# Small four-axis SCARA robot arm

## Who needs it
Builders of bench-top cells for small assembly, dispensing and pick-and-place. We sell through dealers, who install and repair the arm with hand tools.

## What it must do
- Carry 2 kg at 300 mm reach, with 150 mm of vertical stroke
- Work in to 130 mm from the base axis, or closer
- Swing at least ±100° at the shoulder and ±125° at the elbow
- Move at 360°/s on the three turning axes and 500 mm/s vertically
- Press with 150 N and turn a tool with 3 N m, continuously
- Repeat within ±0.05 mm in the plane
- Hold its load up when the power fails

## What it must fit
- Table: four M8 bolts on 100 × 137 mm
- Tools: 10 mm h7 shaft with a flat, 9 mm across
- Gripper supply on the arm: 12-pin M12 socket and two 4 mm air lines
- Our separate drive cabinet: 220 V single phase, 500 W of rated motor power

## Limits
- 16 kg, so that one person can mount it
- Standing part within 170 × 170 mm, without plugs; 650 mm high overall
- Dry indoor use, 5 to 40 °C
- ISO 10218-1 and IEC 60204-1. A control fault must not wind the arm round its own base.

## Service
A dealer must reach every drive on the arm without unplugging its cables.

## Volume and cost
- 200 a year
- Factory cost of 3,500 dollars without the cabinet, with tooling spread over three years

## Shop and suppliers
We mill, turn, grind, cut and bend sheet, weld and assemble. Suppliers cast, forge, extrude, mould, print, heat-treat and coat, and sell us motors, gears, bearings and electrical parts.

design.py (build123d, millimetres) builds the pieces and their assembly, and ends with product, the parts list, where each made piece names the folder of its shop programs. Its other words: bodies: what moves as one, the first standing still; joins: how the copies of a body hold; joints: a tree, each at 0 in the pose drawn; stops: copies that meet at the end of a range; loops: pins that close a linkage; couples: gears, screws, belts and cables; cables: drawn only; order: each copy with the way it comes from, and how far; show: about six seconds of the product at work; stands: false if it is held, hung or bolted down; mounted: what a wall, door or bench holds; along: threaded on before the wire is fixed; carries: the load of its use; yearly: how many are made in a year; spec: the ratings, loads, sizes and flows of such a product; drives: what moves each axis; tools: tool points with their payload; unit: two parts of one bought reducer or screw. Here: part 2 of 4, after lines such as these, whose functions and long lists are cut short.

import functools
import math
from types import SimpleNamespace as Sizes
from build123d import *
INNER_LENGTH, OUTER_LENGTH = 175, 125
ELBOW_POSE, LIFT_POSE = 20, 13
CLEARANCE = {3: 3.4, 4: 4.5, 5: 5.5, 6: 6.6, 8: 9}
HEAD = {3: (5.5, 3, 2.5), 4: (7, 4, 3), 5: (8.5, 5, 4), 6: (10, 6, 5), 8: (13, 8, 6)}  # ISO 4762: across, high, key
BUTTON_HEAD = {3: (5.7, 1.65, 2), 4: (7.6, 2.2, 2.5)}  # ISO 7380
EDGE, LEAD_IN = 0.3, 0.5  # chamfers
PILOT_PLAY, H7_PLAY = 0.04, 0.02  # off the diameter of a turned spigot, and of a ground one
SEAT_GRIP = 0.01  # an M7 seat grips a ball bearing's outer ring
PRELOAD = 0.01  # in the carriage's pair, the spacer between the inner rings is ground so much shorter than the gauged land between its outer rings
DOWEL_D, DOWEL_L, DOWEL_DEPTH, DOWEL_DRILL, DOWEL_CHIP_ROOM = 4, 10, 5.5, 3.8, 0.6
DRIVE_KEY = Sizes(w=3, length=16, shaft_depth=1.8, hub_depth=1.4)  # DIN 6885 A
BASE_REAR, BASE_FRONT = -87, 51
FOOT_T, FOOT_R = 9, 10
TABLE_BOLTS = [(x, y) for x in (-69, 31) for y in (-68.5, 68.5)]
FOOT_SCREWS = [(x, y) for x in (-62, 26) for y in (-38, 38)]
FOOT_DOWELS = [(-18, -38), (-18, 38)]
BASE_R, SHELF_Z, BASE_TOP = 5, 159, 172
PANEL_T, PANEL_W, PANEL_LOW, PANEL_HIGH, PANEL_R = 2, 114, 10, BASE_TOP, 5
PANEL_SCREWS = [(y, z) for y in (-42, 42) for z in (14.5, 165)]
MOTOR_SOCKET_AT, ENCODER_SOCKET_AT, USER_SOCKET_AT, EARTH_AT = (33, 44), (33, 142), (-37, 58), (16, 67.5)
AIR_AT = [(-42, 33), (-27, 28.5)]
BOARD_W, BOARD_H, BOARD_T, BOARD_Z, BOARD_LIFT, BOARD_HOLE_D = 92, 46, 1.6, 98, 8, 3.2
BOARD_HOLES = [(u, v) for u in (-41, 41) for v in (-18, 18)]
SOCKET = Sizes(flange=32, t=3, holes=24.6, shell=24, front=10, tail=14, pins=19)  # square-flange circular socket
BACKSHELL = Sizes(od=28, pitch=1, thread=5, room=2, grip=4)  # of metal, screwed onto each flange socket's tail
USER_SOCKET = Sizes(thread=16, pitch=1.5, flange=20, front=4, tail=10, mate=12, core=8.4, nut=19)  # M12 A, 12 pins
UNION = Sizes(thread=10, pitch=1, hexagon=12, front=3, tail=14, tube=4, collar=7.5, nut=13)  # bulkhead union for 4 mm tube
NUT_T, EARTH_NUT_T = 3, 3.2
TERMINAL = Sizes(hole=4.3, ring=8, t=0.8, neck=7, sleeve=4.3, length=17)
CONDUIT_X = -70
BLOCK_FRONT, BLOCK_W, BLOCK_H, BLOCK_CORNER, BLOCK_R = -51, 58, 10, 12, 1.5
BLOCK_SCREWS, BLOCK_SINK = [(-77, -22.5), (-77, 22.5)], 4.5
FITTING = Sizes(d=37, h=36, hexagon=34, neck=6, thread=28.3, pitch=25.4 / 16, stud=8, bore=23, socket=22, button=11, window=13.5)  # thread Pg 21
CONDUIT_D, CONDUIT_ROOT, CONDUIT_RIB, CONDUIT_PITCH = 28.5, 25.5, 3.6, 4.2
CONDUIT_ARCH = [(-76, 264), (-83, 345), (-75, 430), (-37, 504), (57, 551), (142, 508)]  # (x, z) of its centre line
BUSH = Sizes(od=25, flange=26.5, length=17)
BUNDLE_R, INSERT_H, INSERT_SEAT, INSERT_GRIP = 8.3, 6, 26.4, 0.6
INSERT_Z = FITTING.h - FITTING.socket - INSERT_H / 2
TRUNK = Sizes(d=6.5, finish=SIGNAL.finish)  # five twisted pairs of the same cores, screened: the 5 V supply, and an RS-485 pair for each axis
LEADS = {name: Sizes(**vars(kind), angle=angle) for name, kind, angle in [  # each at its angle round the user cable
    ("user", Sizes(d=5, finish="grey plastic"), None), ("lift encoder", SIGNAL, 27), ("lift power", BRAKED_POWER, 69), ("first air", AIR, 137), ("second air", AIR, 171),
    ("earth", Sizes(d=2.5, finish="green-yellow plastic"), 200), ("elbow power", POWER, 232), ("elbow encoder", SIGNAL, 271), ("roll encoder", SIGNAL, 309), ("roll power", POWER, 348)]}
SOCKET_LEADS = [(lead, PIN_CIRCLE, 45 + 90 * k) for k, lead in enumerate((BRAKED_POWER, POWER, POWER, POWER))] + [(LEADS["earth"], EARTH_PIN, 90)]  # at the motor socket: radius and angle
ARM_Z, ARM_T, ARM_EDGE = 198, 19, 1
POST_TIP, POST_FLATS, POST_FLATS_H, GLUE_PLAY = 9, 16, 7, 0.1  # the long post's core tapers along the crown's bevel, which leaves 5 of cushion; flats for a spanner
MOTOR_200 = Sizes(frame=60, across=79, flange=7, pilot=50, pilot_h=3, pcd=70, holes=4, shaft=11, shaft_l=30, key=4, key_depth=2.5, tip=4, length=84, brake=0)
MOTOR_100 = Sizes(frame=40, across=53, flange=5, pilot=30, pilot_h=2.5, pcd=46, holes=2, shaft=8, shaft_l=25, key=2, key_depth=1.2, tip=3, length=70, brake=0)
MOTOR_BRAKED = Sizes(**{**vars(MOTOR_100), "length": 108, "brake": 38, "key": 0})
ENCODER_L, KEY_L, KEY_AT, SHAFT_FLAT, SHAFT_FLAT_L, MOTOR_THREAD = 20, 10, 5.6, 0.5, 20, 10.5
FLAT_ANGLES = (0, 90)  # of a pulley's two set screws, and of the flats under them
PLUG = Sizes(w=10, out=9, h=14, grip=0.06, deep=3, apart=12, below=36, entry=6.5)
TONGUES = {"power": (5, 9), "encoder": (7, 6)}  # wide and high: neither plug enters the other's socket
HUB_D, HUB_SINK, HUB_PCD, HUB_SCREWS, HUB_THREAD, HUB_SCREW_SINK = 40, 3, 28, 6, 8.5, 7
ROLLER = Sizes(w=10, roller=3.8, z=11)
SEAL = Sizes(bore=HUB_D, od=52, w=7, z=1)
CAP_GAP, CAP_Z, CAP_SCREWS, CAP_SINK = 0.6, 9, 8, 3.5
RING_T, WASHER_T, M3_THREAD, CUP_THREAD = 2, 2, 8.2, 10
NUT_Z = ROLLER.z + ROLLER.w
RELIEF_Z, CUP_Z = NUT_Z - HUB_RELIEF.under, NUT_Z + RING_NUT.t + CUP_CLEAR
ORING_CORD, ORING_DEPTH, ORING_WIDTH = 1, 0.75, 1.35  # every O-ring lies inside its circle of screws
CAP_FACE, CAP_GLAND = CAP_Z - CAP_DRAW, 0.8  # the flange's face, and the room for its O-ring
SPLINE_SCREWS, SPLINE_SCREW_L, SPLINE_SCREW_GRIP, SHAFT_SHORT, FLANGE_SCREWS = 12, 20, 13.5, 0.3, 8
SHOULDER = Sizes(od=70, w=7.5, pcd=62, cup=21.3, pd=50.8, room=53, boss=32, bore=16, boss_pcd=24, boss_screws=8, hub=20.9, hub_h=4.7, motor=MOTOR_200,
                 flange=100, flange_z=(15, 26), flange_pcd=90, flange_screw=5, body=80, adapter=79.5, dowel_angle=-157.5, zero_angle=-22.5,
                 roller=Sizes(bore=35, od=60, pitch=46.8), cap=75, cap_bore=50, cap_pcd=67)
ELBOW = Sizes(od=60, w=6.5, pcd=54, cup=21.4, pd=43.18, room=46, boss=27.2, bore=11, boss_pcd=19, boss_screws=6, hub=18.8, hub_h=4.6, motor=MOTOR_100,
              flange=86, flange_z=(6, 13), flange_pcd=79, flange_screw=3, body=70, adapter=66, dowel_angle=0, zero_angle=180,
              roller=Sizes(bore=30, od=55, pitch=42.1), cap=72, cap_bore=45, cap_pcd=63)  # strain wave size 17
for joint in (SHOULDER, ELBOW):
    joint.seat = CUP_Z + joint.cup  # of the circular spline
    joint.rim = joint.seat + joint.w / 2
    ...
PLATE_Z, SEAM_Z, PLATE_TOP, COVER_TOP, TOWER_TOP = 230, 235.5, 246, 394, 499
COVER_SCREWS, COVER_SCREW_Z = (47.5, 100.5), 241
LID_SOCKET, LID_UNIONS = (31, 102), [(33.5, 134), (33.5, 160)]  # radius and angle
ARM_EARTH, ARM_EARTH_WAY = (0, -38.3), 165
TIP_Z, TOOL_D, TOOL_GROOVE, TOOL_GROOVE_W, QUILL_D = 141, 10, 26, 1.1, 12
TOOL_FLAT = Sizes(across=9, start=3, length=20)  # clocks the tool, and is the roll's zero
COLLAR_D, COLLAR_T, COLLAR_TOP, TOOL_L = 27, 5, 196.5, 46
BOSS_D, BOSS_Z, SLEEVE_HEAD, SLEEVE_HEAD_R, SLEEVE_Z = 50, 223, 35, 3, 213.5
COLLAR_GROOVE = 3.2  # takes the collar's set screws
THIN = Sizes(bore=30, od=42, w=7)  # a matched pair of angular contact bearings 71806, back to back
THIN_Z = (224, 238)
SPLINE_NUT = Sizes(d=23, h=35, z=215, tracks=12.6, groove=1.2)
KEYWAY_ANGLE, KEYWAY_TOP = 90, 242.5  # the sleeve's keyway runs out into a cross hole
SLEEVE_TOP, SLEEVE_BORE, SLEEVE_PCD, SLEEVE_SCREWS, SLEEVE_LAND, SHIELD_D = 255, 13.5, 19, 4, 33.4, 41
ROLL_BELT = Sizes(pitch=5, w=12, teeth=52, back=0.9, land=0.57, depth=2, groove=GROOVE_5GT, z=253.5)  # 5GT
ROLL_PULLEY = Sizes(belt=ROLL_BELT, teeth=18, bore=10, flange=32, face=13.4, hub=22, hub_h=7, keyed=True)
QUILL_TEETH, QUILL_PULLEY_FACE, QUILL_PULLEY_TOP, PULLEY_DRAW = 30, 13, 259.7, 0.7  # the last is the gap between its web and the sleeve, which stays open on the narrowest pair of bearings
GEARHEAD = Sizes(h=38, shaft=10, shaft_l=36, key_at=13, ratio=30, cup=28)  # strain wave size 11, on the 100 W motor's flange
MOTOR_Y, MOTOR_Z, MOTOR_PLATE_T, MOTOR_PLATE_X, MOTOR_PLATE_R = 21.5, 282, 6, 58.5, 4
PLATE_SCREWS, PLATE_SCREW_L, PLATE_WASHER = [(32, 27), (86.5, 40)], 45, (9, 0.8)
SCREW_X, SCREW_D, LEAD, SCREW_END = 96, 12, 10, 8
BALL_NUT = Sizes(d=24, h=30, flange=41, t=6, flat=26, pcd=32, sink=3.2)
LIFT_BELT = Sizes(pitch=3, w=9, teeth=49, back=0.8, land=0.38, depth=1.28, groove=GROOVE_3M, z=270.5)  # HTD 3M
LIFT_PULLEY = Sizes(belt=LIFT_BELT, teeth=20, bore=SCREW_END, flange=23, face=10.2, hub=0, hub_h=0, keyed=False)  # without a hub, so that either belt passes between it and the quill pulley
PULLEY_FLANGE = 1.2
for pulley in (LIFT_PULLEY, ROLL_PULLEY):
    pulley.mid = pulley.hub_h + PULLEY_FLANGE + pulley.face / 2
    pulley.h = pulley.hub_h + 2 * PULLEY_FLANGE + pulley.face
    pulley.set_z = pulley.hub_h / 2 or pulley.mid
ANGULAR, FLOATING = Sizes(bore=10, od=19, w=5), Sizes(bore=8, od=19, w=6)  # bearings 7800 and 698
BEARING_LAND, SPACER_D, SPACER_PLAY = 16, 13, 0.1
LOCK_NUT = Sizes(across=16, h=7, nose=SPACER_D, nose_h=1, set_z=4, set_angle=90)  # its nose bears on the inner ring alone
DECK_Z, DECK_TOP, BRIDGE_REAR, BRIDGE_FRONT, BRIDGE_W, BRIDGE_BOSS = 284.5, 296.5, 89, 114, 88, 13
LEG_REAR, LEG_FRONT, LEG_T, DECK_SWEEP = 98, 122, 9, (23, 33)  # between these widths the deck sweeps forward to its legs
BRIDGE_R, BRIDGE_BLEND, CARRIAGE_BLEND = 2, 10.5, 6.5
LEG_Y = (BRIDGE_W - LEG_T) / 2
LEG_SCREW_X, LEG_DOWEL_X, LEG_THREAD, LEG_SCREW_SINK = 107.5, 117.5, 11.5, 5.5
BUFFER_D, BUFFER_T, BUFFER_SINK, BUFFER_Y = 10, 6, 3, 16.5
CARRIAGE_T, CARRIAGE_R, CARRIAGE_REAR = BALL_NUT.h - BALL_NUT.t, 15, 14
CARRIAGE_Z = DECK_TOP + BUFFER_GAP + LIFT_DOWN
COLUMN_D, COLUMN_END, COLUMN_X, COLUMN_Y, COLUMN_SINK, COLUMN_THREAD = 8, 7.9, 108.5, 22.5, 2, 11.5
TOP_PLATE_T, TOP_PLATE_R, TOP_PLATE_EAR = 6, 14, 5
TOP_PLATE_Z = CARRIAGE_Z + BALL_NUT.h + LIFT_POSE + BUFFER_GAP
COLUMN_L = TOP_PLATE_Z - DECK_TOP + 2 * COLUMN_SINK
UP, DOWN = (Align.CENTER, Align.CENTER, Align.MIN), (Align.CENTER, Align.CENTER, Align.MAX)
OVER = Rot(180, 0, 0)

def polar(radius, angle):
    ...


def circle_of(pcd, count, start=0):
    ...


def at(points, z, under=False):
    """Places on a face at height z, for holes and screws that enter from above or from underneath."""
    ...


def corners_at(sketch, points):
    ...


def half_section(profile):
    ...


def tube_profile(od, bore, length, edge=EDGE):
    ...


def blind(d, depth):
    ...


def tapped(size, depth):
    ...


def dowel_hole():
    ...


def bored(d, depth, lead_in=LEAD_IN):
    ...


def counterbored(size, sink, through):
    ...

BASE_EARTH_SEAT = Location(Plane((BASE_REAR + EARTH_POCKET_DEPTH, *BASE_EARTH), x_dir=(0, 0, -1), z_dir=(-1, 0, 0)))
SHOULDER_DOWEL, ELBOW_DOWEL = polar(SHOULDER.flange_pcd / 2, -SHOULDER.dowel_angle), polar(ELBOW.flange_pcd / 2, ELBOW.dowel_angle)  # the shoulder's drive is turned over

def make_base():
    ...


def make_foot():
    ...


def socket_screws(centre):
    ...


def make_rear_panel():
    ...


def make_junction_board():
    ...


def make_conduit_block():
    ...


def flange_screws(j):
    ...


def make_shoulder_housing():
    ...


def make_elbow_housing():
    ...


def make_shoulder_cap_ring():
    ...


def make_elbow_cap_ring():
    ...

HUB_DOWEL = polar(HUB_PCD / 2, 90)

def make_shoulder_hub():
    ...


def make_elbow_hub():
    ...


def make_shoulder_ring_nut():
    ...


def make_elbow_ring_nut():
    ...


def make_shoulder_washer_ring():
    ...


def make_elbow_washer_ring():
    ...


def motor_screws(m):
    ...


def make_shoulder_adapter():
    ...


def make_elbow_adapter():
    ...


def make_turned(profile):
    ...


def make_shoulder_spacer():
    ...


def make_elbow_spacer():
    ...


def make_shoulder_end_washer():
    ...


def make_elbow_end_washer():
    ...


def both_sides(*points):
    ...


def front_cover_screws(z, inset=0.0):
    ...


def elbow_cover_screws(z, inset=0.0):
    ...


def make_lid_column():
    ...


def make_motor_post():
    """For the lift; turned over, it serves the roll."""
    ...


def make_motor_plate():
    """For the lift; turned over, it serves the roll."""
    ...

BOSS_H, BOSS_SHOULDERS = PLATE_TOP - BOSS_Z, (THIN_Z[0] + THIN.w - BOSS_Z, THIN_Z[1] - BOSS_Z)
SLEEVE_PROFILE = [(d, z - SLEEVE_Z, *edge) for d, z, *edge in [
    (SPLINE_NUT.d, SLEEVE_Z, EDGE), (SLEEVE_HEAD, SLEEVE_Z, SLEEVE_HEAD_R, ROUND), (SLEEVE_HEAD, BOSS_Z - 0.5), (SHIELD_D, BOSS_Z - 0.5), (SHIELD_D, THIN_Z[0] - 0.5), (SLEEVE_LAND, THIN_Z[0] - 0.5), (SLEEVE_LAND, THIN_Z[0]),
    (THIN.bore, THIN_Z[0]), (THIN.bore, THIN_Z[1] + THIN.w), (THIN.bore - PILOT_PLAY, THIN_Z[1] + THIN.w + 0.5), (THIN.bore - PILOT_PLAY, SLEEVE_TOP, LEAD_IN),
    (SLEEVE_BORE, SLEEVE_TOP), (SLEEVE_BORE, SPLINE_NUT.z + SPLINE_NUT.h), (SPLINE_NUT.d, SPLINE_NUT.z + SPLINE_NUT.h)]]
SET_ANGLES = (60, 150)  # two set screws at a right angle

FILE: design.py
def radial(radius, z, angles=SET_ANGLES):
    return [Rot(0, 0, angle) * Location((radius, 0, z), (0, 90, 0)) for angle in angles]


KEYWAY_L, KEYWAY_TO = KEYWAY_TOP - SLEEVE_Z, SPLINE_NUT.d / 2 + DRIVE_KEY.hub_depth
KEYWAY_RUN_OUT = radial(THIN.bore / 2, KEYWAY_L, [0])


def make_spline_sleeve():
    """The spline nut is keyed in it, and bonded with retaining compound."""
    with BuildPart() as sleeve:
        revolve(half_section(SLEEVE_PROFILE), Axis.Z)
        with Locations(at(circle_of(SLEEVE_PCD, SLEEVE_SCREWS), SLEEVE_TOP - SLEEVE_Z)):
            blind(3, SLEEVE_TOP - SPLINE_NUT.z - SPLINE_NUT.h)
        with Locations(KEYWAY_RUN_OUT):
            blind(CLEARANCE[4], THIN.bore / 2)
        Box(KEYWAY_TO, DRIVE_KEY.w, KEYWAY_L, align=(Align.MIN, Align.CENTER, Align.MIN), mode=Mode.SUBTRACT)
    return sleeve.part


def spacer_ring(bearing, od, length):
    """Between the inner rings of a pair, so that they are clamped solid and the balls take only the preload."""
    return tube_profile(od, bearing.bore + SPACER_PLAY, length, 0.1)


SLEEVE_SPACER = spacer_ring(THIN, SLEEVE_LAND, BOSS_SHOULDERS[1] - BOSS_SHOULDERS[0])


def make_sleeve_spacer():
    """As long as the land of its own boss, within 0.003. The preload is ground into the matched rings, and the seats' grip raises it to about 400 N."""
    return make_turned(SLEEVE_SPACER)


def pitch_radius(belt, teeth):
    return belt.pitch * teeth / (2 * math.pi)


def toothed_plan(belt, teeth):
    """A pulley's outline: each groove has two curved flanks, a round bottom and two rounded tips."""
    g, rim = belt.groove, pitch_radius(belt, teeth) - belt.land
    with BuildSketch() as groove:
        with Locations(Location((0, -g.offset, 0), -90)):
            Circle(g.flank)
        with Locations(Location((0, g.offset, 0), 90)):
            Circle(g.flank, mode=Mode.INTERSECT)
        fillet(groove.vertices(), g.bottom)
    with BuildSketch() as plan:
        Circle(rim)
        with PolarLocations(rim, teeth):
            add(groove.sketch, mode=Mode.SUBTRACT)
        fillet([v for v in plan.vertices() if math.hypot(v.X, v.Y) > rim - 0.01], g.tip)
    return plan.sketch


def grooves(belt, teeth, z):
    """All that is cut from a pulley's rim."""
    plan = toothed_plan(belt, teeth)
    with BuildSketch(Plane.XY.offset(z)) as sketch:
        Circle(pitch_radius(belt, teeth))
        add(plan, mode=Mode.SUBTRACT)
    return sketch.sketch


QUILL_PULLEY_Z = THIN_Z[1] + THIN.w
QUILL_PULLEY_H, QUILL_PULLEY_WEB = QUILL_PULLEY_TOP - QUILL_PULLEY_Z, QUILL_PULLEY_TOP - SLEEVE_TOP - PULLEY_DRAW
QUILL_PULLEY_D = 2 * (pitch_radius(ROLL_BELT, QUILL_TEETH) - ROLL_BELT.land)
QUILL_PULLEY_PROFILE = [(THIN.bore, 0, EDGE), (SLEEVE_LAND, 0), (SLEEVE_LAND, QUILL_PULLEY_H - QUILL_PULLEY_FACE), (QUILL_PULLEY_D, QUILL_PULLEY_H - QUILL_PULLEY_FACE), (QUILL_PULLEY_D, QUILL_PULLEY_H, EDGE),
                        (SLEEVE_BORE, QUILL_PULLEY_H), (SLEEVE_BORE, QUILL_PULLEY_H - QUILL_PULLEY_WEB), (THIN.bore, QUILL_PULLEY_H - QUILL_PULLEY_WEB)]


def make_quill_pulley():
    """Its screws draw its skirt onto the bearings' inner rings and their spacer."""
    with BuildPart() as pulley:
        revolve(half_section(QUILL_PULLEY_PROFILE), Axis.Z)
        extrude(grooves(ROLL_BELT, QUILL_TEETH, QUILL_PULLEY_H), -QUILL_PULLEY_FACE, mode=Mode.SUBTRACT)
        with Locations(at(circle_of(SLEEVE_PCD, SLEEVE_SCREWS), QUILL_PULLEY_H)):
            blind(CLEARANCE[3], QUILL_PULLEY_H)
    return pulley.part


COLLAR_PROFILE = [(QUILL_D, 0, EDGE), (COLLAR_D, 0, LEAD_IN), (COLLAR_D, COLLAR_T, LEAD_IN), (QUILL_D, COLLAR_T, EDGE)]
COLLAR_SET_Z = COLLAR_T / 2


def make_stop_collar():
    with BuildPart() as collar:
        revolve(half_section(COLLAR_PROFILE), Axis.Z)
        with Locations(radial(COLLAR_D / 2, COLLAR_SET_Z)):
            blind(3, COLLAR_D / 2)
    return collar.part


# ---- Lift; x = 0 is the ball screw's axis
QUILL_X = OUTER_LENGTH - SCREW_X
COLUMNS = both_sides((COLUMN_X - SCREW_X, COLUMN_Y))
NUT_SCREWS, BUFFERS = both_sides(polar(BALL_NUT.pcd / 2, 60), polar(BALL_NUT.pcd / 2, 120)), both_sides((0, BUFFER_Y))
SCREW_SPACER, QUILL_SPACER = (spacer_ring(ANGULAR, SPACER_D, height - 2 * ANGULAR.w) for height in (DECK_TOP - DECK_Z, CARRIAGE_T - PRELOAD))


def make_screw_spacer():
    """As long as the land of its own bridge, within 0.003; the bearings are a flush-ground pair, which the seats' grip preloads."""
    return make_turned(SCREW_SPACER)


def make_quill_spacer():
    """Shorter by the preload than the land of its own carriage, within 0.003; the bearings are a flush-ground pair."""
    return make_turned(QUILL_SPACER)


def bearing_pair(x, low, high):
    """Seats for two angular contact bearings back to back, with a land between them."""
    with Locations(Pos(x, 0, high), Pos(x, 0, low) * OVER):
        bored(ANGULAR.od - SEAT_GRIP, ANGULAR.w, EDGE)
        blind(BEARING_LAND, high - low)


def bridge_plan():
    """The deck stands clear of the quill, and its legs of the motor plates."""
    (narrow, wide), half = DECK_SWEEP, BRIDGE_W / 2
    side = [(x - SCREW_X, y) for x, y in ((BRIDGE_FRONT, narrow), (LEG_FRONT, wide), (LEG_FRONT, half), (LEG_REAR, half), (LEG_REAR, wide), (BRIDGE_REAR, narrow))]
    with BuildSketch() as plan:
        Polygon(*side, *[(x, -y) for x, y in reversed(side)], align=None)
        Circle(BRIDGE_BOSS)
        fillet([v for v in plan.vertices() if abs(v.Y) < BRIDGE_BOSS] + corners_at(plan, both_sides(side[0], side[4])), BRIDGE_BLEND)
        fillet(corners_at(plan, both_sides(*side)), BRIDGE_R)
    return plan.sketch


def make_bridge():
    under, top = DECK_Z - PLATE_TOP, DECK_TOP - PLATE_TOP
    with BuildPart() as bridge:
        extrude(bridge_plan(), top)
        Box(BRIDGE_W, BRIDGE_W - 2 * LEG_T, under, align=UP, mode=Mode.SUBTRACT)  # both belts pass between the legs
        bearing_pair(0, under, top)
        with Locations(at(BUFFERS, top)):
            blind(BUFFER_D, BUFFER_SINK)
        with Locations(at(COLUMNS, top)):
            blind(COLUMN_D, COLUMN_SINK)
            blind(CLEARANCE[4], top - under)
        with Locations(at(both_sides((LEG_SCREW_X - SCREW_X, LEG_Y)), 0, under=True)):
            tapped(5, LEG_THREAD)
        with Locations(at(both_sides((LEG_DOWEL_X - SCREW_X, LEG_Y)), 0, under=True)):
            dowel_hole()
    return bridge.part


def carriage_plan():
    with BuildSketch() as plan:
        Circle(BALL_NUT.flange / 2)
        with Locations((-CARRIAGE_REAR, 0)):
            Rectangle(BALL_NUT.flange, BALL_NUT.flange, align=(Align.MAX, Align.CENTER), mode=Mode.SUBTRACT)
        with Locations((QUILL_X, 0)):
            Rectangle(QUILL_X, 2 * CARRIAGE_R, align=(Align.MAX, Align.CENTER))
            Circle(CARRIAGE_R)
        fillet([v for v in plan.vertices() if 0 < v.X < QUILL_X - 1], CARRIAGE_BLEND)
    return plan.sketch


def make_carriage():
    with BuildPart() as carriage:
        extrude(carriage_plan(), CARRIAGE_T)
        with Locations((0, 0, CARRIAGE_T)):
            bored(BALL_NUT.d, CARRIAGE_T)
        bearing_pair(QUILL_X, 0, CARRIAGE_T)
        with Locations(at(NUT_SCREWS, CARRIAGE_T)):
            tapped(3, M3_THREAD)
    return carriage.part


COLUMN_PROFILE = [(0, 0), (COLUMN_END, 0, LEAD_IN), (COLUMN_END, COLUMN_SINK + 1), (COLUMN_D, COLUMN_SINK + 1), (COLUMN_D, COLUMN_L - COLUMN_SINK - 1), (COLUMN_END, COLUMN_L - COLUMN_SINK - 1),
                  (COLUMN_END, COLUMN_L, LEAD_IN), (0, COLUMN_L)]


def make_column():
    with BuildPart() as column:
        revolve(half_section(COLUMN_PROFILE), Axis.Z)
        with Locations(OVER, (0, 0, COLUMN_L)):
            tapped(4, COLUMN_THREAD)
    return column.part


def top_plate_plan():
    x, y = COLUMNS[0]
    side = [(x + TOP_PLATE_EAR, y + TOP_PLATE_EAR), (x - TOP_PLATE_EAR - 2, y + TOP_PLATE_EAR), (-TOP_PLATE_R / 2, y), (-TOP_PLATE_R, TOP_PLATE_R / 2)]
    with BuildSketch() as plan:
        Polygon(*side, *[(u, -v) for u, v in reversed(side)], align=None)
        fillet(plan.vertices(), TOP_PLATE_EAR - 1)
    return plan.sketch


def make_top_plate():
    with BuildPart() as plate:
        extrude(top_plate_plan(), TOP_PLATE_T)
        with Locations(OVER):
            bored(FLOATING.od, TOP_PLATE_T, EDGE)
        with Locations(at(BUFFERS, 0, under=True)):
            blind(BUFFER_D, BUFFER_SINK)
        with Locations(at(COLUMNS, 0, under=True)):
            blind(COLUMN_D, COLUMN_SINK)
            blind(CLEARANCE[4], TOP_PLATE_T)
    return plate.part


# ---- Bought: servo motors and gearhead
def motor_section(m, z, relieved=()):
    """The square frame with its corners turned off, and scooped out over the screws."""
    with BuildSketch(Plane.XY.offset(z)) as section:
        Rectangle(m.frame, m.frame)
        Circle(m.across / 2, mode=Mode.INTERSECT)
        for angle in relieved:
            with Locations(Rot(0, 0, angle) * Pos(m.pcd / 2 + 4, 0)):
                SlotCenterToCenter(8, 8, mode=Mode.SUBTRACT)
    return section.sketch


CORNERS = (45, 135, 225, 315)


def plug_place(m, kind):
    return Pos(-m.frame / 2, PLUG.apart / 2 * (1 if kind == "power" else -1), m.length - PLUG.below - PLUG.h / 2)


def plug_sockets(m):
    for kind, tongue in TONGUES.items():
        with Locations(plug_place(m, kind)):
            Box(2 * PLUG.deep, *tongue, mode=Mode.SUBTRACT)


def stator_length(m):
    return m.length - ENCODER_L - m.brake


def make_motor_case(m):
    with BuildPart() as case:
        extrude(motor_section(m, 0), m.flange)
        extrude(motor_section(m, m.flange, CORNERS), stator_length(m) - m.flange)
        Cylinder((m.pilot - PILOT_PLAY) / 2, m.pilot_h, align=DOWN)
        with Locations(at(motor_screws(m), m.flange)):
            blind(CLEARANCE[4], m.flange)
        with Locations((0, 0, stator_length(m))):
            blind(m.frame / 2 + 1, stator_length(m) - 2 * m.flange)
            blind(m.shaft + 3.2, stator_length(m) + m.pilot_h)
        if not m.brake:
            plug_sockets(m)
    return case.part


def make_motor_brake(m):
    with BuildPart() as brake:
        extrude(motor_section(m, stator_length(m), CORNERS), m.brake)
        Hole(m.shaft / 2 + 0.2)
        plug_sockets(m)
    return brake.part


def make_motor_encoder(m):
    with BuildPart() as cap:
        extrude(motor_section(m, m.length - ENCODER_L, CORNERS), ENCODER_L)
        chamfer(cap.edges().group_by(Axis.Z)[-1], LEAD_IN)
        with Locations((0, 0, m.length - ENCODER_L)):
            Cylinder(m.shaft / 2 + 0.2, ENCODER_L / 2, align=UP, mode=Mode.SUBTRACT)
    return cap.part


def key_place(m):
    return Location((0, m.shaft / 2 - m.key_depth, KEY_AT - m.shaft_l), (-90, 0, 90))


def shaft_flats(d, z, length):
    with Locations(at([polar(d - SHAFT_FLAT, angle) for angle in FLAT_ANGLES], z)):
        Box(d, d, length, align=UP, mode=Mode.SUBTRACT)


def drive_key_seat(d, z, angle=0):
    return radial(d / 2 - DRIVE_KEY.shaft_depth, z, [angle])[0]


def drive_keyway(seat):
    with BuildSketch(Plane(seat)) as slot:
        SlotOverall(DRIVE_KEY.length, DRIVE_KEY.w)
    extrude(slot.sketch, DRIVE_KEY.w, mode=Mode.SUBTRACT)


def make_motor_rotor(m):
    shoulder, end, top = -m.pilot_h - LEAD_IN, stator_length(m) - 1, m.length - ENCODER_L / 2 - 1
    with BuildPart() as rotor:
        revolve(half_section([(0, -m.shaft_l), (m.shaft, -m.shaft_l, LEAD_IN), (m.shaft, shoulder), (m.shaft + 3, shoulder), (m.shaft + 3, 2 * m.flange + 0.3), (m.frame / 2, 2 * m.flange + 0.3),
                              (m.frame / 2, end), (m.shaft, end), (m.shaft, top), (0, top)]), Axis.Z)
        if m.key:
            with BuildSketch(Plane(key_place(m))):
                SlotOverall(KEY_L, m.key)
            extrude(amount=m.key, mode=Mode.SUBTRACT)
            with Locations(Pos(0, 0, -m.shaft_l) * OVER):
                blind(m.tip, KEY_L)
        else:
            shaft_flats(m.shaft, -m.shaft_l, SHAFT_FLAT_L)
    return rotor.part


def make_key(width, length=KEY_L):
    with BuildPart() as key:
        with BuildSketch():
            SlotOverall(length, width)  # DIN 6885 A
        extrude(amount=width)
    return key.part


def make_plug(kind):
    """An angled plug: it enters along +x, and its cable leaves along +z."""
    with BuildPart() as plug:
        with Locations((-PLUG.out / 2, 0, 0)):
            Box(PLUG.out, PLUG.w, PLUG.h)
        chamfer(plug.edges().group_by(Axis.X)[0], 1.2)
        with Locations((PLUG.deep / 2, 0, 0)):
            Box(PLUG.deep, *[side + PLUG.grip for side in TONGUES[kind]])
        with Locations((-PLUG.out / 2, 0, PLUG.h / 2)):
            blind(PLUG.entry, PLUG.h / 2)
    return plug.part


def make_gearhead_case():
    m = MOTOR_100
    with BuildPart() as case:
        extrude(motor_section(m, 0), m.flange)
        extrude(motor_section(m, m.flange, CORNERS[1::2]), GEARHEAD.h - m.flange)
        Cylinder((m.pilot - PILOT_PLAY) / 2, m.pilot_h, align=DOWN)
        with Locations(at(circle_of(m.pcd, 2, 135), m.flange)):
            blind(CLEARANCE[4], m.flange)
        with Locations(at(motor_screws(m), GEARHEAD.h)):
            blind(4, MOTOR_THREAD)
        with Locations((0, 0, GEARHEAD.h)):
            blind(m.pilot, GEARHEAD.h - 2 * m.flange + 2)
            blind(GEARHEAD.shaft + 4.2, GEARHEAD.h + m.pilot_h)
    return case.part


GEARHEAD_KEY = drive_key_seat(GEARHEAD.shaft, GEARHEAD.key_at - GEARHEAD.shaft_l)
ROLL_PULLEY_TOP = ROLL_BELT.z + ROLL_PULLEY.mid - MOTOR_Z  # it stands against the shaft's shoulder


def make_gearhead_output():
    g, floor, lip = GEARHEAD, 2 * MOTOR_100.flange - 1.7, GEARHEAD.h - MOTOR_100.shaft_l + KEY_L + 2
    with BuildPart() as output:
        revolve(half_section([(0, -g.shaft_l), (g.shaft, -g.shaft_l, LEAD_IN), (g.shaft, ROLL_PULLEY_TOP), (g.shaft + 4, ROLL_PULLEY_TOP), (g.shaft + 4, floor), (g.cup + 1.6, floor, 1), (g.cup + 1.6, lip), (g.cup, lip),
                              (g.cup, floor + 2), (0, floor + 2)]), Axis.Z)
        drive_keyway(GEARHEAD_KEY)
    return output.part


def keyed_bore(m, top, depth):
    with Locations((0, 0, top)):
        blind(m.shaft, depth)
        with Locations((0, (m.shaft / 2 + m.key - m.key_depth + 0.2) / 2, 0)):
            Box(m.key, m.shaft / 2 + m.key - m.key_depth + 0.2, depth, align=DOWN, mode=Mode.SUBTRACT)


INPUT_HUB, INPUT_SET_Z = 14, GEARHEAD.h - MOTOR_100.shaft_l + 3


def make_gearhead_input():
    low = GEARHEAD.h - MOTOR_100.shaft_l
    with BuildPart() as wave:
        revolve(half_section([(0, low), (INPUT_HUB, low), (INPUT_HUB, low + 6), (GEARHEAD.cup - 0.3, low + 6), (GEARHEAD.cup - 0.3, low + KEY_L + 2), (0, low + KEY_L + 2)]), Axis.Z)
        keyed_bore(MOTOR_100, low + KEY_L + 2, KEY_L + 2)
        with Locations(radial(INPUT_HUB / 2, INPUT_SET_Z, [0])):
            blind(3, INPUT_HUB / 2)
    return wave.part


# ---- Bought: strain wave sets, bearings and seals
def make_circular_spline(j):
    with BuildPart() as ring:
        revolve(half_section([(1.002 * j.pd, 0), (j.od - H7_PLAY, 0, 0.6), (j.od - H7_PLAY, j.w, 0.6), (1.002 * j.pd, j.w)]), Axis.Z)
        with Locations(at(circle_of(j.pcd, SPLINE_SCREWS), j.w)):
            blind(3.5, j.w)
    return ring.part


def make_flexspline(j):
    d, t, low = 0.993 * j.pd, 0.012 * j.pd, -j.cup
    with BuildPart() as cup:
        revolve(half_section([(j.bore, low), (j.boss, low), (j.boss, low + t / 2), (d - 8 * t, low + t / 2), (d - t, low + 4 * t), (d - t, -t), (d, 0), (d, j.w), (d - 3 * t, j.w), (d - 3 * t, low + 4.5 * t),
                              (d - 9 * t, low + 1.5 * t), (j.boss, low + 1.5 * t), (j.boss, low + j.boss_h), (j.bore, low + j.boss_h)]), Axis.Z)
        with Locations(at(circle_of(j.boss_pcd, j.boss_screws), 0)):
            blind(CLEARANCE[5], j.cup)
    return cup.part


def make_wave_generator(j):
    ball, track, top = 0.07 * j.pd, 0.82 * j.pd, j.w - 0.3
    with BuildPart() as wave:
        revolve(half_section([(0, 0), (0.95 * j.pd, 0), (0.95 * j.pd, top), (track + 0.8 * ball, top), (track + 0.8 * ball, j.w / 2), (track - 0.8 * ball, j.w / 2), (track - 0.8 * ball, top),
                              (j.hub, top), (j.hub, j.w + j.hub_h), (0, j.w + j.hub_h)]), Axis.Z)
        with Locations(at(circle_of(track, 23), j.w / 2)):
            Sphere(ball / 2)
        keyed_bore(j.motor, j.w + j.hub_h, j.w + j.hub_h)
    return wave.part


def make_roller_outer_ring(b):
    d, h, mid = b.pitch + 0.5, 0.707 * ROLLER.roller, ROLLER.w / 2
    return make_turned([(d, 0), (b.od, 0, 0.5), (b.od, ROLLER.w, 0.5), (d, ROLLER.w), (d, mid + h), (d + 2 * h, mid), (d, mid - h)])


def make_roller_inner_ring(b):
    d, h, mid = b.pitch, 0.707 * ROLLER.roller, ROLLER.w / 2
    return make_turned([(b.bore, 0, 0.5), (d - 0.5, 0), (d - 0.5, mid - h), (d, mid - h), (d + 2 * h, mid), (d, mid + h), (d - 0.5, mid + h), (d - 0.5, ROLLER.w), (b.bore, ROLLER.w, 0.5)])


def make_bearing_ring(b, outer):
    track, ball = (b.bore + b.od) / 2, (b.od - b.bore) / 4
    with BuildPart() as ring:
        revolve(half_section(tube_profile(b.od, track + 0.6 * ball, b.w) if outer else tube_profile(track - 0.6 * ball, b.bore, b.w)), Axis.Z)
        with Locations((0, 0, b.w / 2)):
            Torus(track / 2, ball / 2 + 0.04 * outer, mode=Mode.SUBTRACT if outer else Mode.ADD)
    return ring.part


def make_shaft_seal():
    d, od, w = SEAL.bore - PILOT_PLAY, SEAL.od, SEAL.w
    return make_turned([(d + 3, 0), (od, 0, 0.4), (od, w, 0.4), (od - 3, w), (od - 3, 2), (d + 4, 2), (d + 5, w - 0.4), (d + 3, w - 0.4), (d, 5), (d + 2.8, 2)])


def make_o_ring(bore):
    with BuildPart() as ring:
        Torus((bore + ORING_CORD) / 2, ORING_CORD / 2)
    return ring.part


# ---- Bought: ball spline, ball screw, belts and pulleys
QUILL_TOP, NUT_KEY = CARRIAGE_Z + CARRIAGE_T + LOCK_NUT.h + 1.5, drive_key_seat(SPLINE_NUT.d, SPLINE_NUT.h / 2, KEYWAY_ANGLE)

def make_quill():
    collar, neck = COLLAR_TOP - TIP_Z, CARRIAGE_Z - TIP_Z
    top, end, land, root = QUILL_TOP - TIP_Z, TOOL_D - H7_PLAY, QUILL_D - H7_PLAY, QUILL_D - 2 * SHAFT_FLAT
    low, high = (collar - COLLAR_SET_Z + side * COLLAR_GROOVE / 2 for side in (-1, 1))
    with BuildPart() as quill:
        revolve(half_section([(0, 0), (end, 0, 0.8), (end, TOOL_GROOVE), (end - 1, TOOL_GROOVE), (end - 1, TOOL_GROOVE + TOOL_GROOVE_W), (end, TOOL_GROOVE + TOOL_GROOVE_W), (end, TOOL_L),  # tool end 10 h7
                              (land, TOOL_L, EDGE), (land, low), (root, low), (root, high), (land, high), (land, neck), (ANGULAR.bore, neck), (ANGULAR.bore, top, LEAD_IN), (0, top)]), Axis.Z)
        with Locations(at(circle_of(SPLINE_NUT.tracks, 2), collar)):  # the two ball tracks
            Cylinder(SPLINE_NUT.groove, neck - collar, align=UP, mode=Mode.SUBTRACT)
        with Locations((0, TOOL_FLAT.across, TOOL_FLAT.start)):
            Box(TOOL_D, TOOL_D, TOOL_FLAT.length, align=UP, mode=Mode.SUBTRACT)
    return quill.part


def make_spline_nut():
    with BuildPart() as nut:
        revolve(half_section(tube_profile(SPLINE_NUT.d - H7_PLAY, QUILL_D + 0.2, SPLINE_NUT.h)), Axis.Z)
        with Locations(at(circle_of(SPLINE_NUT.tracks, 2), 3)):  # the two rows of balls
            Cylinder(SPLINE_NUT.groove - 0.03, SPLINE_NUT.h - 6, align=UP)
        drive_keyway(NUT_KEY)
    return nut.part


SCREW_Z = LIFT_BELT.z - LIFT_PULLEY.mid
SCREW_SHOULDER = SCREW_Z + LIFT_PULLEY.h
CLIP_GROOVE, CLIP_T = 7.6, 0.8


def make_ball_screw():
    clip = TOP_PLATE_Z + FLOATING.w
    profile = [(0, SCREW_Z), (SCREW_END, SCREW_Z, LEAD_IN), (SCREW_END, SCREW_SHOULDER), (ANGULAR.bore, SCREW_SHOULDER, EDGE), (ANGULAR.bore, DECK_TOP), (SCREW_D, DECK_TOP), (SCREW_D, TOP_PLATE_Z, LEAD_IN),
               (FLOATING.bore, TOP_PLATE_Z), (FLOATING.bore, clip), (CLIP_GROOVE, clip), (CLIP_GROOVE, clip + CLIP_T + 0.1), (FLOATING.bore, clip + CLIP_T + 0.1), (FLOATING.bore, clip + 2.2, EDGE), (0, clip + 2.2)]
    with BuildPart() as screw:
        revolve(half_section([(d, z - SCREW_Z, *edge) for d, z, *edge in profile]), Axis.Z)
        shaft_flats(SCREW_END, 0, LIFT_PULLEY.h - 2)
    return screw.part


def make_ball_nut():
    with BuildPart() as nut:
        with BuildSketch(Plane.XY.offset(CARRIAGE_T)):
            Circle(BALL_NUT.flange / 2)
            Rectangle(BALL_NUT.flat, BALL_NUT.flange, mode=Mode.INTERSECT)
        extrude(amount=BALL_NUT.t)
        with Locations(at(NUT_SCREWS, BALL_NUT.h)):
            counterbored(3, BALL_NUT.sink, BALL_NUT.t)
        Cylinder((BALL_NUT.d - PILOT_PLAY) / 2, CARRIAGE_T, align=UP)
        Hole(SCREW_D / 2 + 0.04)
    return nut.part


def make_lock_nut():
    n = LOCK_NUT
    with BuildPart() as nut:
        with BuildSketch(Plane.XY.offset(n.nose_h)):
            RegularPolygon(n.across / 2, 6, major_radius=False)
        extrude(amount=n.h - n.nose_h)
        Cylinder(n.nose / 2, n.nose_h, align=UP)
        Hole(ANGULAR.bore / 2)
        with Locations(radial(n.across / 2, n.set_z, [n.set_angle])):
            blind(3, n.across / 2)
    return nut.part


def pulley_d(p):
    return 2 * (pitch_radius(p.belt, p.teeth) - p.belt.land)


def make_pulley(p):
    d, low, high = pulley_d(p), p.hub_h + PULLEY_FLANGE, p.h - PULLEY_FLANGE
    hub = [(p.hub, 0, EDGE), (p.hub, p.hub_h)] if p.hub else []
    with BuildPart() as pulley:
        revolve(half_section([(p.bore, 0), *hub, (p.flange, p.hub_h), (p.flange, low), (d, low), (d, high), (p.flange, high), (p.flange, p.h), (p.bore, p.h)]), Axis.Z)
        extrude(grooves(p.belt, p.teeth, low), p.face, mode=Mode.SUBTRACT)
        if p.keyed:
            Box(p.bore / 2 + DRIVE_KEY.hub_depth, DRIVE_KEY.w, p.h, align=(Align.MIN, Align.CENTER, Align.MIN), mode=Mode.SUBTRACT)
        with Locations(radial(p.flange / 2, p.set_z, FLAT_ANGLES)):
            blind(4, p.flange / 2)
    return pulley.part


def belt_span(belt, first, second):
    """The distance between the axes of two pulleys with so many teeth."""
    r1, r2, span = pitch_radius(belt, first), pitch_radius(belt, second), belt.pitch * belt.teeth / 3
    for _ in range(20):
        a = math.asin((r1 - r2) / span)
        span = (belt.pitch * belt.teeth - r1 * (math.pi + 2 * a) - r2 * (math.pi - 2 * a)) / (2 * math.cos(a))
    return span


def make_belt(belt, first, second):
    r1, r2, span = pitch_radius(belt, first), pitch_radius(belt, second), belt_span(belt, first, second)
    side = math.degrees(math.acos((r1 - r2) / span))

    def loop(out):
        (ax, ay), (bx, by) = polar(r1 + out, side), polar(r2 + out, side)
        with BuildSketch() as sketch:
            with BuildLine():
                ThreePointArc((ax, ay), (-r1 - out, 0), (ax, -ay))
                Line((ax, -ay), (span + bx, -by))
                ThreePointArc((span + bx, -by), (span + r2 + out, 0), (span + bx, by))
                Line((span + bx, by), (ax, ay))
            make_face()
        return sketch.sketch

    back, land, line = loop(belt.back), loop(-belt.land), loop(0).wire()
    teeth = [line.position_at(k / belt.teeth) for k in range(belt.teeth)]
    with BuildPart() as band:
        with BuildSketch():
            add(land)
            with Locations(teeth):
                Circle(belt.land + 0.55 * belt.depth, mode=Mode.SUBTRACT)
        inside = band.pending_faces.pop()
        extrude(back, belt.w / 2, both=True)
        extrude(inside, belt.w / 2, both=True, mode=Mode.SUBTRACT)
    return band.part


LIFT_MOTOR = (SCREW_X - math.sqrt(belt_span(LIFT_BELT, LIFT_PULLEY.teeth, LIFT_PULLEY.teeth) ** 2 - MOTOR_Y ** 2), MOTOR_Y)
ROLL_MOTOR = (OUTER_LENGTH - math.sqrt(belt_span(ROLL_BELT, ROLL_PULLEY.teeth, QUILL_TEETH) ** 2 - MOTOR_Y ** 2), -MOTOR_Y)


# ---- Bought: conduit, sockets and small parts
def make_conduit_fitting():
    f = FITTING
    with BuildPart() as fitting:
        revolve(half_section([(f.bore, -f.stud, 1), (f.thread, -f.stud, LEAD_IN), (f.thread, 0), (f.hexagon - 1, 0), (f.hexagon - 1, f.neck), (f.d, f.neck, 1.5), (f.d, f.h - 7), (f.d - 1, f.h - 7), (f.d - 1, f.h - 6),
                              (f.d, f.h - 6), (f.d, f.h, 1), (CONDUIT_D, f.h, LEAD_IN), (CONDUIT_D, f.h - f.socket),
                              (INSERT_SEAT, f.h - f.socket, LEAD_IN), (INSERT_SEAT, INSERT_Z - INSERT_H / 2), (f.bore, INSERT_Z - INSERT_H / 2)]), Axis.Z)
        with BuildSketch():
            RegularPolygon(f.hexagon / 2, 6, major_radius=False, rotation=15)
            Circle(f.thread / 2, mode=Mode.SUBTRACT)
        extrude(amount=f.neck)
        for width, corner, mode in ((f.window, 1.5, Mode.SUBTRACT), (f.button, 3, Mode.ADD)):  # a window, and the release button in it
            with BuildSketch(Plane.XZ.offset(f.d / 2 - 3)):
                with Locations((0, f.h - 13)):
                    RectangleRounded(width, width - 2, corner)
            extrude(amount=4.5, mode=mode)
    return fitting.part


BASE_MOUTH, LID_MOUTH = BASE_TOP + BLOCK_H + FITTING.h, COVER_TOP + FITTING.h


@functools.cache
def conduit_line():
    start, end = Vector(CONDUIT_X, 0, BASE_MOUTH), Vector(INNER_LENGTH, 0, LID_MOUTH)
    sunk = Vector(0, 0, FITTING.socket)
    return Wire([Edge.make_line(start - sunk, start), Edge.make_spline([start, *[Vector(x, 0, z) for x, z in CONDUIT_ARCH], end], tangents=[(0, 0, 1), (0, 0, -1)]), Edge.make_line(end, end - sunk)])


def bundle_place(lead):
    return polar(0 if lead.angle is None else BUNDLE_R, lead.angle or 0)


def make_cable_insert():
    """Squeezed into a fitting, between a shoulder and the conduit's end, it grips every lead."""
    with BuildPart() as insert:
        with BuildSketch():
            Circle((INSERT_SEAT + INSERT_GRIP) / 2)
            for lead in LEADS.values():
                with Locations(bundle_place(lead)):
                    Circle(lead.d / 2, mode=Mode.SUBTRACT)
        extrude(amount=INSERT_H / 2, both=True)
    return insert.part


def make_cable_bush():
    return make_turned([(FITTING.bore, -BUSH.length, LEAD_IN), (BUSH.od - 0.1, -BUSH.length), (BUSH.od - 0.1, 0), (BUSH.flange, 0), (BUSH.flange, BLOCK_H - FITTING.stud), (FITTING.bore, BLOCK_H - FITTING.stud)])


def make_flange_socket():
    s = SOCKET
    with BuildPart() as socket:
        with BuildSketch():
            RectangleRounded(s.flange, s.flange, 3.5)
            with Locations(socket_screws((0, 0))):
                Circle(1.5, mode=Mode.SUBTRACT)
        extrude(amount=s.t)
        with Locations((0, 0, s.front)):
            Cylinder(s.shell / 2, s.front + s.tail, align=DOWN)
            blind(s.shell - 3, s.front)
            with Locations((0, s.shell / 2 - 1.5, 0)):  # key
                Box(2, 2, s.front, align=DOWN)
        with Locations((0, 0), *circle_of(8, 6), *circle_of(15, s.pins - 7, 15)):
            Cylinder(0.6, s.front - 2, align=UP)
        with Locations(Pos(0, 0, -s.tail) * OVER):
            blind(s.shell - 3, s.tail / 2)
    return socket.part


def make_backshell(leads):
    b = BACKSHELL
    with BuildPart() as shell:
        revolve(half_section([(SOCKET.shell, -b.thread), (b.od, -b.thread, LEAD_IN), (b.od, b.room + b.grip, 1), (0, b.room + b.grip), (0, b.room), (SOCKET.shell - 3, b.room), (SOCKET.shell - 3, 0), (SOCKET.shell, 0)]), Axis.Z)
        for lead, *place in leads:
            with Locations(at([polar(*place)], b.room + b.grip)):
                blind(lead.d, b.grip)
    return shell.part


def make_user_socket():
    s = USER_SOCKET
    with BuildPart() as socket:
        revolve(half_section([(0, 3 - s.tail), (s.core, 3 - s.tail), (s.core, -s.tail), (s.thread, -s.tail, LEAD_IN), (s.thread, 0), (s.flange, 0), (s.flange, s.front, 0.4), (s.mate, s.front), (s.mate, -5), (s.core, -5),
                              (s.core, s.front - 0.5), (0, s.front - 0.5)]), Axis.Z)
        with Locations(at(circle_of(6.3, 9) + circle_of(2.4, 3), s.front)):
            blind(0.9, 6)
    return socket.part


def make_air_union():
    u = UNION
    with BuildPart() as union:
        with BuildSketch():
            RegularPolygon(u.hexagon / 2, 6, major_radius=False)
        extrude(amount=u.front)
        Cylinder(u.thread / 2, u.tail, align=DOWN)
        with Locations((0, 0, u.front + 1.5)):  # a release collar at each end
            Cylinder(u.collar / 2, u.front + u.tail + 3, align=DOWN)
        Hole(u.tube / 2 + 0.05)
    return union.part


def make_nut(size, across, height):
    with BuildPart() as nut:
        with BuildSketch():
            RegularPolygon(across / 2, 6, major_radius=False)
            Circle(size / 2, mode=Mode.SUBTRACT)
        extrude(amount=height)
    return nut.part


def make_ring_terminal():
    t = TERMINAL
    with BuildPart() as terminal:
        with BuildSketch():
            Circle(t.ring / 2)
            Rectangle(t.neck + 1, t.sleeve - 1.5, align=(Align.MIN, Align.CENTER))
            Circle(t.hole / 2, mode=Mode.SUBTRACT)
        extrude(amount=t.t)
        with BuildSketch(Plane.YZ.offset(t.neck)):
            with Locations((0, t.sleeve / 2)):
                Circle(t.sleeve / 2)
                Circle(t.sleeve / 2 - t.t, mode=Mode.SUBTRACT)
        extrude(amount=t.length - t.neck)
    return terminal.part


def make_circlip():
    with BuildPart() as clip:
        with BuildSketch():
            with Locations((0.3, 0)):
                Circle(CLIP_GROOVE / 2 + 1.3)
            Circle(CLIP_GROOVE / 2, mode=Mode.SUBTRACT)
            Rectangle(CLIP_GROOVE, 1.5, align=(Align.MAX, Align.CENTER), mode=Mode.SUBTRACT)
        extrude(amount=CLIP_T)
    return clip.part


def hex_socket(z, key, depth):
    with BuildSketch(Plane.XY.offset(z)) as socket:
        RegularPolygon(key / 2, 6, major_radius=False)
    extrude(socket.sketch, -depth, mode=Mode.SUBTRACT)


def make_cap_screw(size, length):
    d, h, key = HEAD[size]
    with BuildPart() as screw:
        revolve(half_section([(0, -length), (size, -length, 0.12 * size), (size, 0), (d, 0), (d, h, 0.1 * size), (0, h)]), Axis.Z)
        hex_socket(h, key, 0.55 * h)
    return screw.part


def make_washer_screw(size, length):
    """A cap screw with a captive washer; z = 0 is the washer's underside."""
    (d, h, key), (washer, t) = HEAD[size], PLATE_WASHER
    with BuildPart() as screw:
        revolve(half_section([(0, t - length), (size, t - length, 0.12 * size), (size, 0), (washer, 0), (washer, t), (d, t), (d, t + h, 0.1 * size), (0, t + h)]), Axis.Z)
        hex_socket(t + h, key, 0.55 * h)
    return screw.part


def make_button_screw(size, length):
    d, h, key = BUTTON_HEAD[size]
    with BuildPart() as screw:
        revolve(half_section([(0, -length), (size, -length, 0.12 * size), (size, 0), (d, 0), (d, 0.15 * h), (0.9 * d, 0.42 * h), (0.7 * d, 0.76 * h), (0.45 * d, h), (0, h)]), Axis.Z)
        hex_socket(h, key, 0.6 * h)
    return screw.part


def make_countersunk_screw(size, length):
    with BuildPart() as screw:
        revolve(half_section([(0, -length), (size, -length, 0.1 * size), (size, -0.62 * size), (2.24 * size, 0), (0, 0)]), Axis.Z)
        hex_socket(0, 2 * size / 3, 0.4 * size)
    return screw.part


def make_set_screw(size, length):
    with BuildPart() as screw:
        revolve(half_section([(0, -length), (size, -length, 0.12 * size), (size, 0), (0, 0)]), Axis.Z)
        hex_socket(0, size / 2, 0.39 * length)
    return screw.part


# ---- Where things stand
OUTER = Location((INNER_LENGTH, 0, 0), ELBOW_POSE)
J1, J2 = Pos(0, 0, ARM_Z) * OVER, OUTER * Pos(0, 0, ARM_Z + ARM_T)
J2_OUTPUT = Pos(INNER_LENGTH, 0, ARM_Z + ARM_T)
QUILL, LIFT = OUTER * Pos(OUTER_LENGTH, 0), OUTER * Pos(SCREW_X, 0)
SHOULDER_MOTOR, ELBOW_MOTOR = J1 * Pos(0, 0, SHOULDER.motor_z), J2 * Location((0, 0, ELBOW.motor_z), 90)
LIFT_DRIVE, ROLL_DRIVE = OUTER * Pos(*LIFT_MOTOR, MOTOR_Z), OUTER * Pos(*ROLL_MOTOR, MOTOR_Z)
ROLL_SERVO = ROLL_DRIVE * Pos(0, 0, GEARHEAD.h)
PANEL = Location(Plane((BASE_REAR - PANEL_T, 0, 0), x_dir=(0, 1, 0), z_dir=(1, 0, 0)))  # z = 0 is its outer face
BOARD = PANEL * Pos(0, BOARD_Z, PANEL_T + BOARD_LIFT)
LID = OUTER * Pos(0, 0, COVER_TOP)
MOTORS = {"shoulder": (SHOULDER_MOTOR, MOTOR_200), "elbow": (ELBOW_MOTOR, MOTOR_100), "lift": (LIFT_DRIVE, MOTOR_BRAKED), "roll": (ROLL_SERVO, MOTOR_100)}
PULLEYS = [LIFT_DRIVE * Pos(0, 0, SCREW_Z - MOTOR_Z), LIFT * Pos(0, 0, SCREW_Z), ROLL_DRIVE * Pos(0, 0, ROLL_PULLEY_TOP) * OVER]
SET_L = 4
PULLEY_SETS = ([place * spot for place in PULLEYS[:2] for spot in radial(SCREW_END / 2 - SHAFT_FLAT + SET_L, LIFT_PULLEY.set_z, FLAT_ANGLES)]
               + [PULLEYS[2] * radial(GEARHEAD.shaft / 2 + over + SET_L, ROLL_PULLEY.set_z, [angle])[0] for over, angle in zip((DRIVE_KEY.w - DRIVE_KEY.shaft_depth, 0), FLAT_ANGLES)])  # the roll's first bears on its key
DRIVE_KEYS = [QUILL * Pos(0, 0, SPLINE_NUT.z) * NUT_KEY, ROLL_DRIVE * GEARHEAD_KEY]
LOCK_NUTS = [LIFT * Pos(0, 0, DECK_Z) * OVER, QUILL * Pos(0, 0, CARRIAGE_Z + CARRIAGE_T)]
LOCK_SCREWS = [place * radial(LOCK_NUT.across / 2, LOCK_NUT.set_z, [LOCK_NUT.set_angle])[0] for place in LOCK_NUTS]
COLLAR_SETS = [QUILL * spot for spot in radial(QUILL_D / 2 - SHAFT_FLAT + 8, COLLAR_TOP - COLLAR_SET_Z)]
INPUT_SET = ROLL_DRIVE * radial(MOTOR_100.shaft / 2 + 3, INPUT_SET_Z, [0])[0]
COVER_FIXINGS = [OUTER * spot for spot in elbow_cover_screws(COVER_SCREW_Z) + front_cover_screws(COVER_SCREW_Z)]
STUD, SECOND_TIER = PANEL * Pos(*EARTH_AT, PANEL_T), TERMINAL.t + EARTH_NUT_T
EARTHS = [STUD, STUD * Location((0, 0, SECOND_TIER), 180), OUTER * Location((*ARM_EARTH, PLATE_TOP), ARM_EARTH_WAY),  # incoming under its own nut; to the arm; on the arm
          STUD * Location((0, 0, SECOND_TIER + 2 * TERMINAL.t), 90) * OVER, BASE_EARTH_SEAT]  # to the base; on the base


def toward(start, end, z):
    return OUTER * Location((*start, z), math.degrees(math.atan2(end[1] - start[1], end[0] - start[0])))


if __name__ == "__main__":
    seal, o_ring, earth_nut = make_shaft_seal(), functools.cache(make_o_ring), make_nut(4, 7, EARTH_NUT_T)
    drive_key, plate_screw = make_key(DRIVE_KEY.w, DRIVE_KEY.length), make_washer_screw(4, PLATE_SCREW_L)
    small_case, small_rotor, small_encoder, small_key = make_motor_case(MOTOR_100), make_motor_rotor(MOTOR_100), make_motor_encoder(MOTOR_100), make_key(MOTOR_100.key)
    thin_outer, thin_inner, angular_outer, angular_inner = [make_bearing_ring(b, outer) for b in (THIN, ANGULAR) for outer in (True, False)]
    fitting, flange_socket, user_socket, union, terminal = make_conduit_fitting(), make_flange_socket(), make_user_socket(), make_air_union(), make_ring_terminal()
    insert, power_plug, encoder_plug = make_cable_insert(), make_plug("power"), make_plug("encoder")
    motor_plate, motor_post, lid_column, column, lift_pulley = make_motor_plate(), make_motor_post(), make_lid_column(), make_column(), make_pulley(LIFT_PULLEY)
    dowel, buffer = make_turned([(0, 0), (DOWEL_D, 0, 0.4), (DOWEL_D, DOWEL_L, 0.4), (0, DOWEL_L)]), make_turned([(0, 0), (BUFFER_D - GLUE_PLAY, 0), (BUFFER_D - GLUE_PLAY, BUFFER_T, 0.6), (0, BUFFER_T)])
    lock_nut, union_nut, standoff = make_lock_nut(), make_nut(UNION.thread, UNION.nut, NUT_T), make_nut(3, 5.5, BOARD_LIFT)
    cap, button, sunk, grub = (functools.cache(make) for make in (make_cap_screw, make_button_screw, make_countersunk_screw, make_set_screw))
    outputs = ((J1, SHOULDER), (J2_OUTPUT, ELBOW))
    angulars = [LIFT * Pos(0, 0, DECK_Z), LIFT * Pos(0, 0, DECK_TOP - ANGULAR.w), QUILL * Pos(0, 0, CARRIAGE_Z), QUILL * Pos(0, 0, CARRIAGE_Z + CARRIAGE_T - ANGULAR.w)]
    assembly = Compound(children=[
        Location() * make_foot(),  # Foot-1
        Location() * make_base(),  # Base-1
        *[p * cap(8, FOOT_T) for p in at(TABLE_BOLTS, FOOT_T)],  # Table bolt
        *[p * sunk(6, 20) for p in at(FOOT_SCREWS, 0.1, under=True)],  # Foot screw
        *[p * dowel for p in at(FOOT_DOWELS, FOOT_T - DOWEL_L / 2)],  # Dowel
        *[place * Pos(*HUB_DOWEL, -HUB_SINK - DOWEL_L / 2) * dowel for place, _ in outputs],  # Dowel
        *[OUTER * p * dowel for p in at(both_sides((LEG_DOWEL_X, LEG_Y)), PLATE_TOP - DOWEL_L / 2)],  # Dowel
        *[p * dowel for p in (Pos(*SHOULDER_DOWEL, BASE_TOP - DOWEL_L / 2), OUTER * Pos(*ELBOW_DOWEL, PLATE_Z - DOWEL_L / 2))],  # Dowel
        Pos(0, 0, BASE_TOP) * make_conduit_block(),  # Conduit block-1
        *[p * cap(4, 14) for p in at(BLOCK_SCREWS, BASE_TOP + BLOCK_H - BLOCK_SINK)],  # Block screw
        *[Location((x, 0, z - FITTING.h), 12) * fitting for x, z in ((CONDUIT_X, BASE_MOUTH), (INNER_LENGTH, LID_MOUTH))],  # Conduit fitting
        *[p * insert for p in (Pos(CONDUIT_X, 0, BASE_TOP + BLOCK_H + INSERT_Z) * Rot(0, 180, 0) * Rot(0, 0, ELBOW_POSE), LID * Pos(0, 0, INSERT_Z))],  # Cable insert
        Pos(CONDUIT_X, 0, BASE_TOP) * make_cable_bush(),  # Cable bush-1
        PANEL * make_rear_panel(),  # Rear panel-1
        *[PANEL * p * button(4, 10) for p in at(PANEL_SCREWS, 0, under=True)],  # Panel screw
        PANEL * Pos(*MOTOR_SOCKET_AT) * OVER * flange_socket,  # Motor socket-1
        PANEL * Pos(*ENCODER_SOCKET_AT) * OVER * flange_socket,  # Encoder socket-1
        PANEL * Pos(*MOTOR_SOCKET_AT, SOCKET.tail) * make_backshell(SOCKET_LEADS),  # Backshell-1
        PANEL * Pos(*ENCODER_SOCKET_AT, SOCKET.tail) * make_backshell([(TRUNK, 0, 0)]),  # Encoder backshell-1
        *[PANEL * p * cap(3, 5) for p in at(socket_screws(MOTOR_SOCKET_AT) + socket_screws(ENCODER_SOCKET_AT), PANEL_T)],  # Socket screw
        *[p * user_socket for p in (PANEL * Pos(*USER_SOCKET_AT) * OVER, LID * Pos(*polar(*LID_SOCKET)))],  # User socket
        PANEL * Pos(*USER_SOCKET_AT, PANEL_T) * make_nut(USER_SOCKET.thread, USER_SOCKET.nut, NUT_T),  # Socket nut-1
        *[p * union for p in [PANEL * Pos(*q) * OVER for q in AIR_AT] + [LID * Pos(*polar(*q)) for q in LID_UNIONS]],  # Air union
        *[PANEL * p * union_nut for p in at(AIR_AT, PANEL_T)],  # Union nut
        *[p * terminal for p in EARTHS],  # Earth terminal
        PANEL * Pos(*EARTH_AT) * OVER * button(4, 12),  # Earth stud-1
        *[STUD * Pos(0, 0, z) * earth_nut for z in (TERMINAL.t, SECOND_TIER + 2 * TERMINAL.t)],  # Earth nut
        *[p * Pos(0, 0, TERMINAL.t) * button(4, 8) for p in (EARTHS[2], BASE_EARTH_SEAT)],  # Earth screw
        *[BOARD * p * standoff for p in at(BOARD_HOLES, -BOARD_LIFT)],  # Standoff
        BOARD * make_junction_board(),  # Junction board-1
        *[BOARD * p * button(3, 5) for p in at(BOARD_HOLES, -BOARD_LIFT - PANEL_T, under=True) + at(BOARD_HOLES, BOARD_T)],  # Board screw

        J1 * make_shoulder_housing(),  # Shoulder housing-1
        J2 * make_elbow_housing(),  # Elbow housing-1
        *[J1 * p * cap(5, 20) for p in at(flange_screws(SHOULDER), SHOULDER.flange_z[0], under=True)],  # Shoulder flange screw
        *[J2 * p * cap(3, 12) for p in at(flange_screws(ELBOW), ELBOW.flange_z[0], under=True)],  # Elbow flange screw
        J1 * Pos(0, 0, ROLLER.z) * make_roller_outer_ring(SHOULDER.roller),  # Shoulder bearing outer ring-1
        J1 * Pos(0, 0, ROLLER.z) * make_roller_inner_ring(SHOULDER.roller),  # Shoulder bearing inner ring-1
        J2 * Pos(0, 0, ROLLER.z) * make_roller_outer_ring(ELBOW.roller),  # Elbow bearing outer ring-1
        J2 * Pos(0, 0, ROLLER.z) * make_roller_inner_ring(ELBOW.roller),  # Elbow bearing inner ring-1
        J1 * make_shoulder_cap_ring(),  # Shoulder cap ring-1
        J2 * make_elbow_cap_ring(),  # Elbow cap ring-1
        J1 * Pos(0, 0, CAP_FACE + CAP_GLAND / 2) * o_ring(SHOULDER.roller.od),  # Shoulder cap O-ring-1
        J2 * Pos(0, 0, CAP_FACE + CAP_GLAND / 2) * o_ring(ELBOW.roller.od),  # Elbow cap O-ring-1
        *[place * Pos(0, 0, SEAL.z) * seal for place in (J1, J2)],  # Shaft seal
        *[place * p * cap(3, 12) for place, j in ((J1, SHOULDER), (J2, ELBOW)) for p in at(circle_of(j.cap_pcd, CAP_SCREWS), CAP_GAP + CAP_SINK, under=True)],  # Cap screw
        J1 * make_shoulder_hub(),  # Shoulder hub-1
        J2_OUTPUT * make_elbow_hub(),  # Elbow hub-1
        J1 * Pos(0, 0, NUT_Z) * make_shoulder_ring_nut(),  # Shoulder ring nut-1
        J2_OUTPUT * Pos(0, 0, NUT_Z) * make_elbow_ring_nut(),  # Elbow ring nut-1
        J1 * Pos(0, 0, SHOULDER.seat) * make_flexspline(SHOULDER),  # Shoulder flexspline-1
        J2_OUTPUT * Pos(0, 0, ELBOW.seat) * make_flexspline(ELBOW),  # Elbow flexspline-1
        J1 * Pos(0, 0, CUP_Z + SHOULDER.boss_h) * make_shoulder_washer_ring(),  # Shoulder washer ring-1
        J2_OUTPUT * Pos(0, 0, CUP_Z + ELBOW.boss_h) * make_elbow_washer_ring(),  # Elbow washer ring-1
        *[place * p * cap(5, 14) for place, j in outputs for p in at(circle_of(j.boss_pcd, j.boss_screws), CUP_Z + j.boss_h + RING_T)],  # Cup screw
        J1 * Pos(0, 0, SHOULDER.seat) * make_circular_spline(SHOULDER),  # Shoulder circular spline-1
        J2 * Pos(0, 0, ELBOW.seat) * make_circular_spline(ELBOW),  # Elbow circular spline-1
        *[J1 * Pos(0, 0, SHOULDER.rim + side * (SHOULDER.w + ORING_DEPTH) / 2) * o_ring(SHOULDER.spline_ring) for side in (-1, 1)],  # Shoulder spline O-ring
        *[J2 * Pos(0, 0, ELBOW.rim + side * (ELBOW.w + ORING_DEPTH) / 2) * o_ring(ELBOW.spline_ring) for side in (-1, 1)],  # Elbow spline O-ring
        SHOULDER_MOTOR * Pos(0, 0, -ORING_DEPTH / 2) * o_ring(MOTOR_200.pilot),  # Shoulder motor O-ring-1
        ELBOW_MOTOR * Pos(0, 0, -ORING_DEPTH / 2) * o_ring(MOTOR_100.pilot),  # Elbow motor O-ring-1
        J1 * make_shoulder_adapter(),  # Shoulder adapter-1
        J2 * Rot(0, 0, 90) * make_elbow_adapter(),  # Elbow adapter-1
        *[place * p * cap(3, SPLINE_SCREW_L) for place, j in ((J1, SHOULDER), (J2, ELBOW)) for p in at(circle_of(j.pcd, SPLINE_SCREWS), j.seat + SPLINE_SCREW_GRIP)],  # Spline screw
        J1 * Pos(0, 0, SHOULDER.seat) * make_wave_generator(SHOULDER),  # Shoulder wave generator-1
        J2 * Location((0, 0, ELBOW.seat), 90) * make_wave_generator(ELBOW),  # Elbow wave generator-1
        J1 * Pos(0, 0, SHOULDER.seat + SHOULDER.w + SHOULDER.hub_h) * make_shoulder_spacer(),  # Shoulder spacer-1
        J2 * Pos(0, 0, ELBOW.seat + ELBOW.w + ELBOW.hub_h) * make_elbow_spacer(),  # Elbow spacer-1
        J1 * Pos(0, 0, SHOULDER.seat - WASHER_T) * make_shoulder_end_washer(),  # Shoulder end washer-1
        J2 * Pos(0, 0, ELBOW.seat - WASHER_T) * make_elbow_end_washer(),  # Elbow end washer-1
        J1 * Pos(0, 0, SHOULDER.seat - WASHER_T) * OVER * cap(4, 10),  # Shoulder shaft screw-1
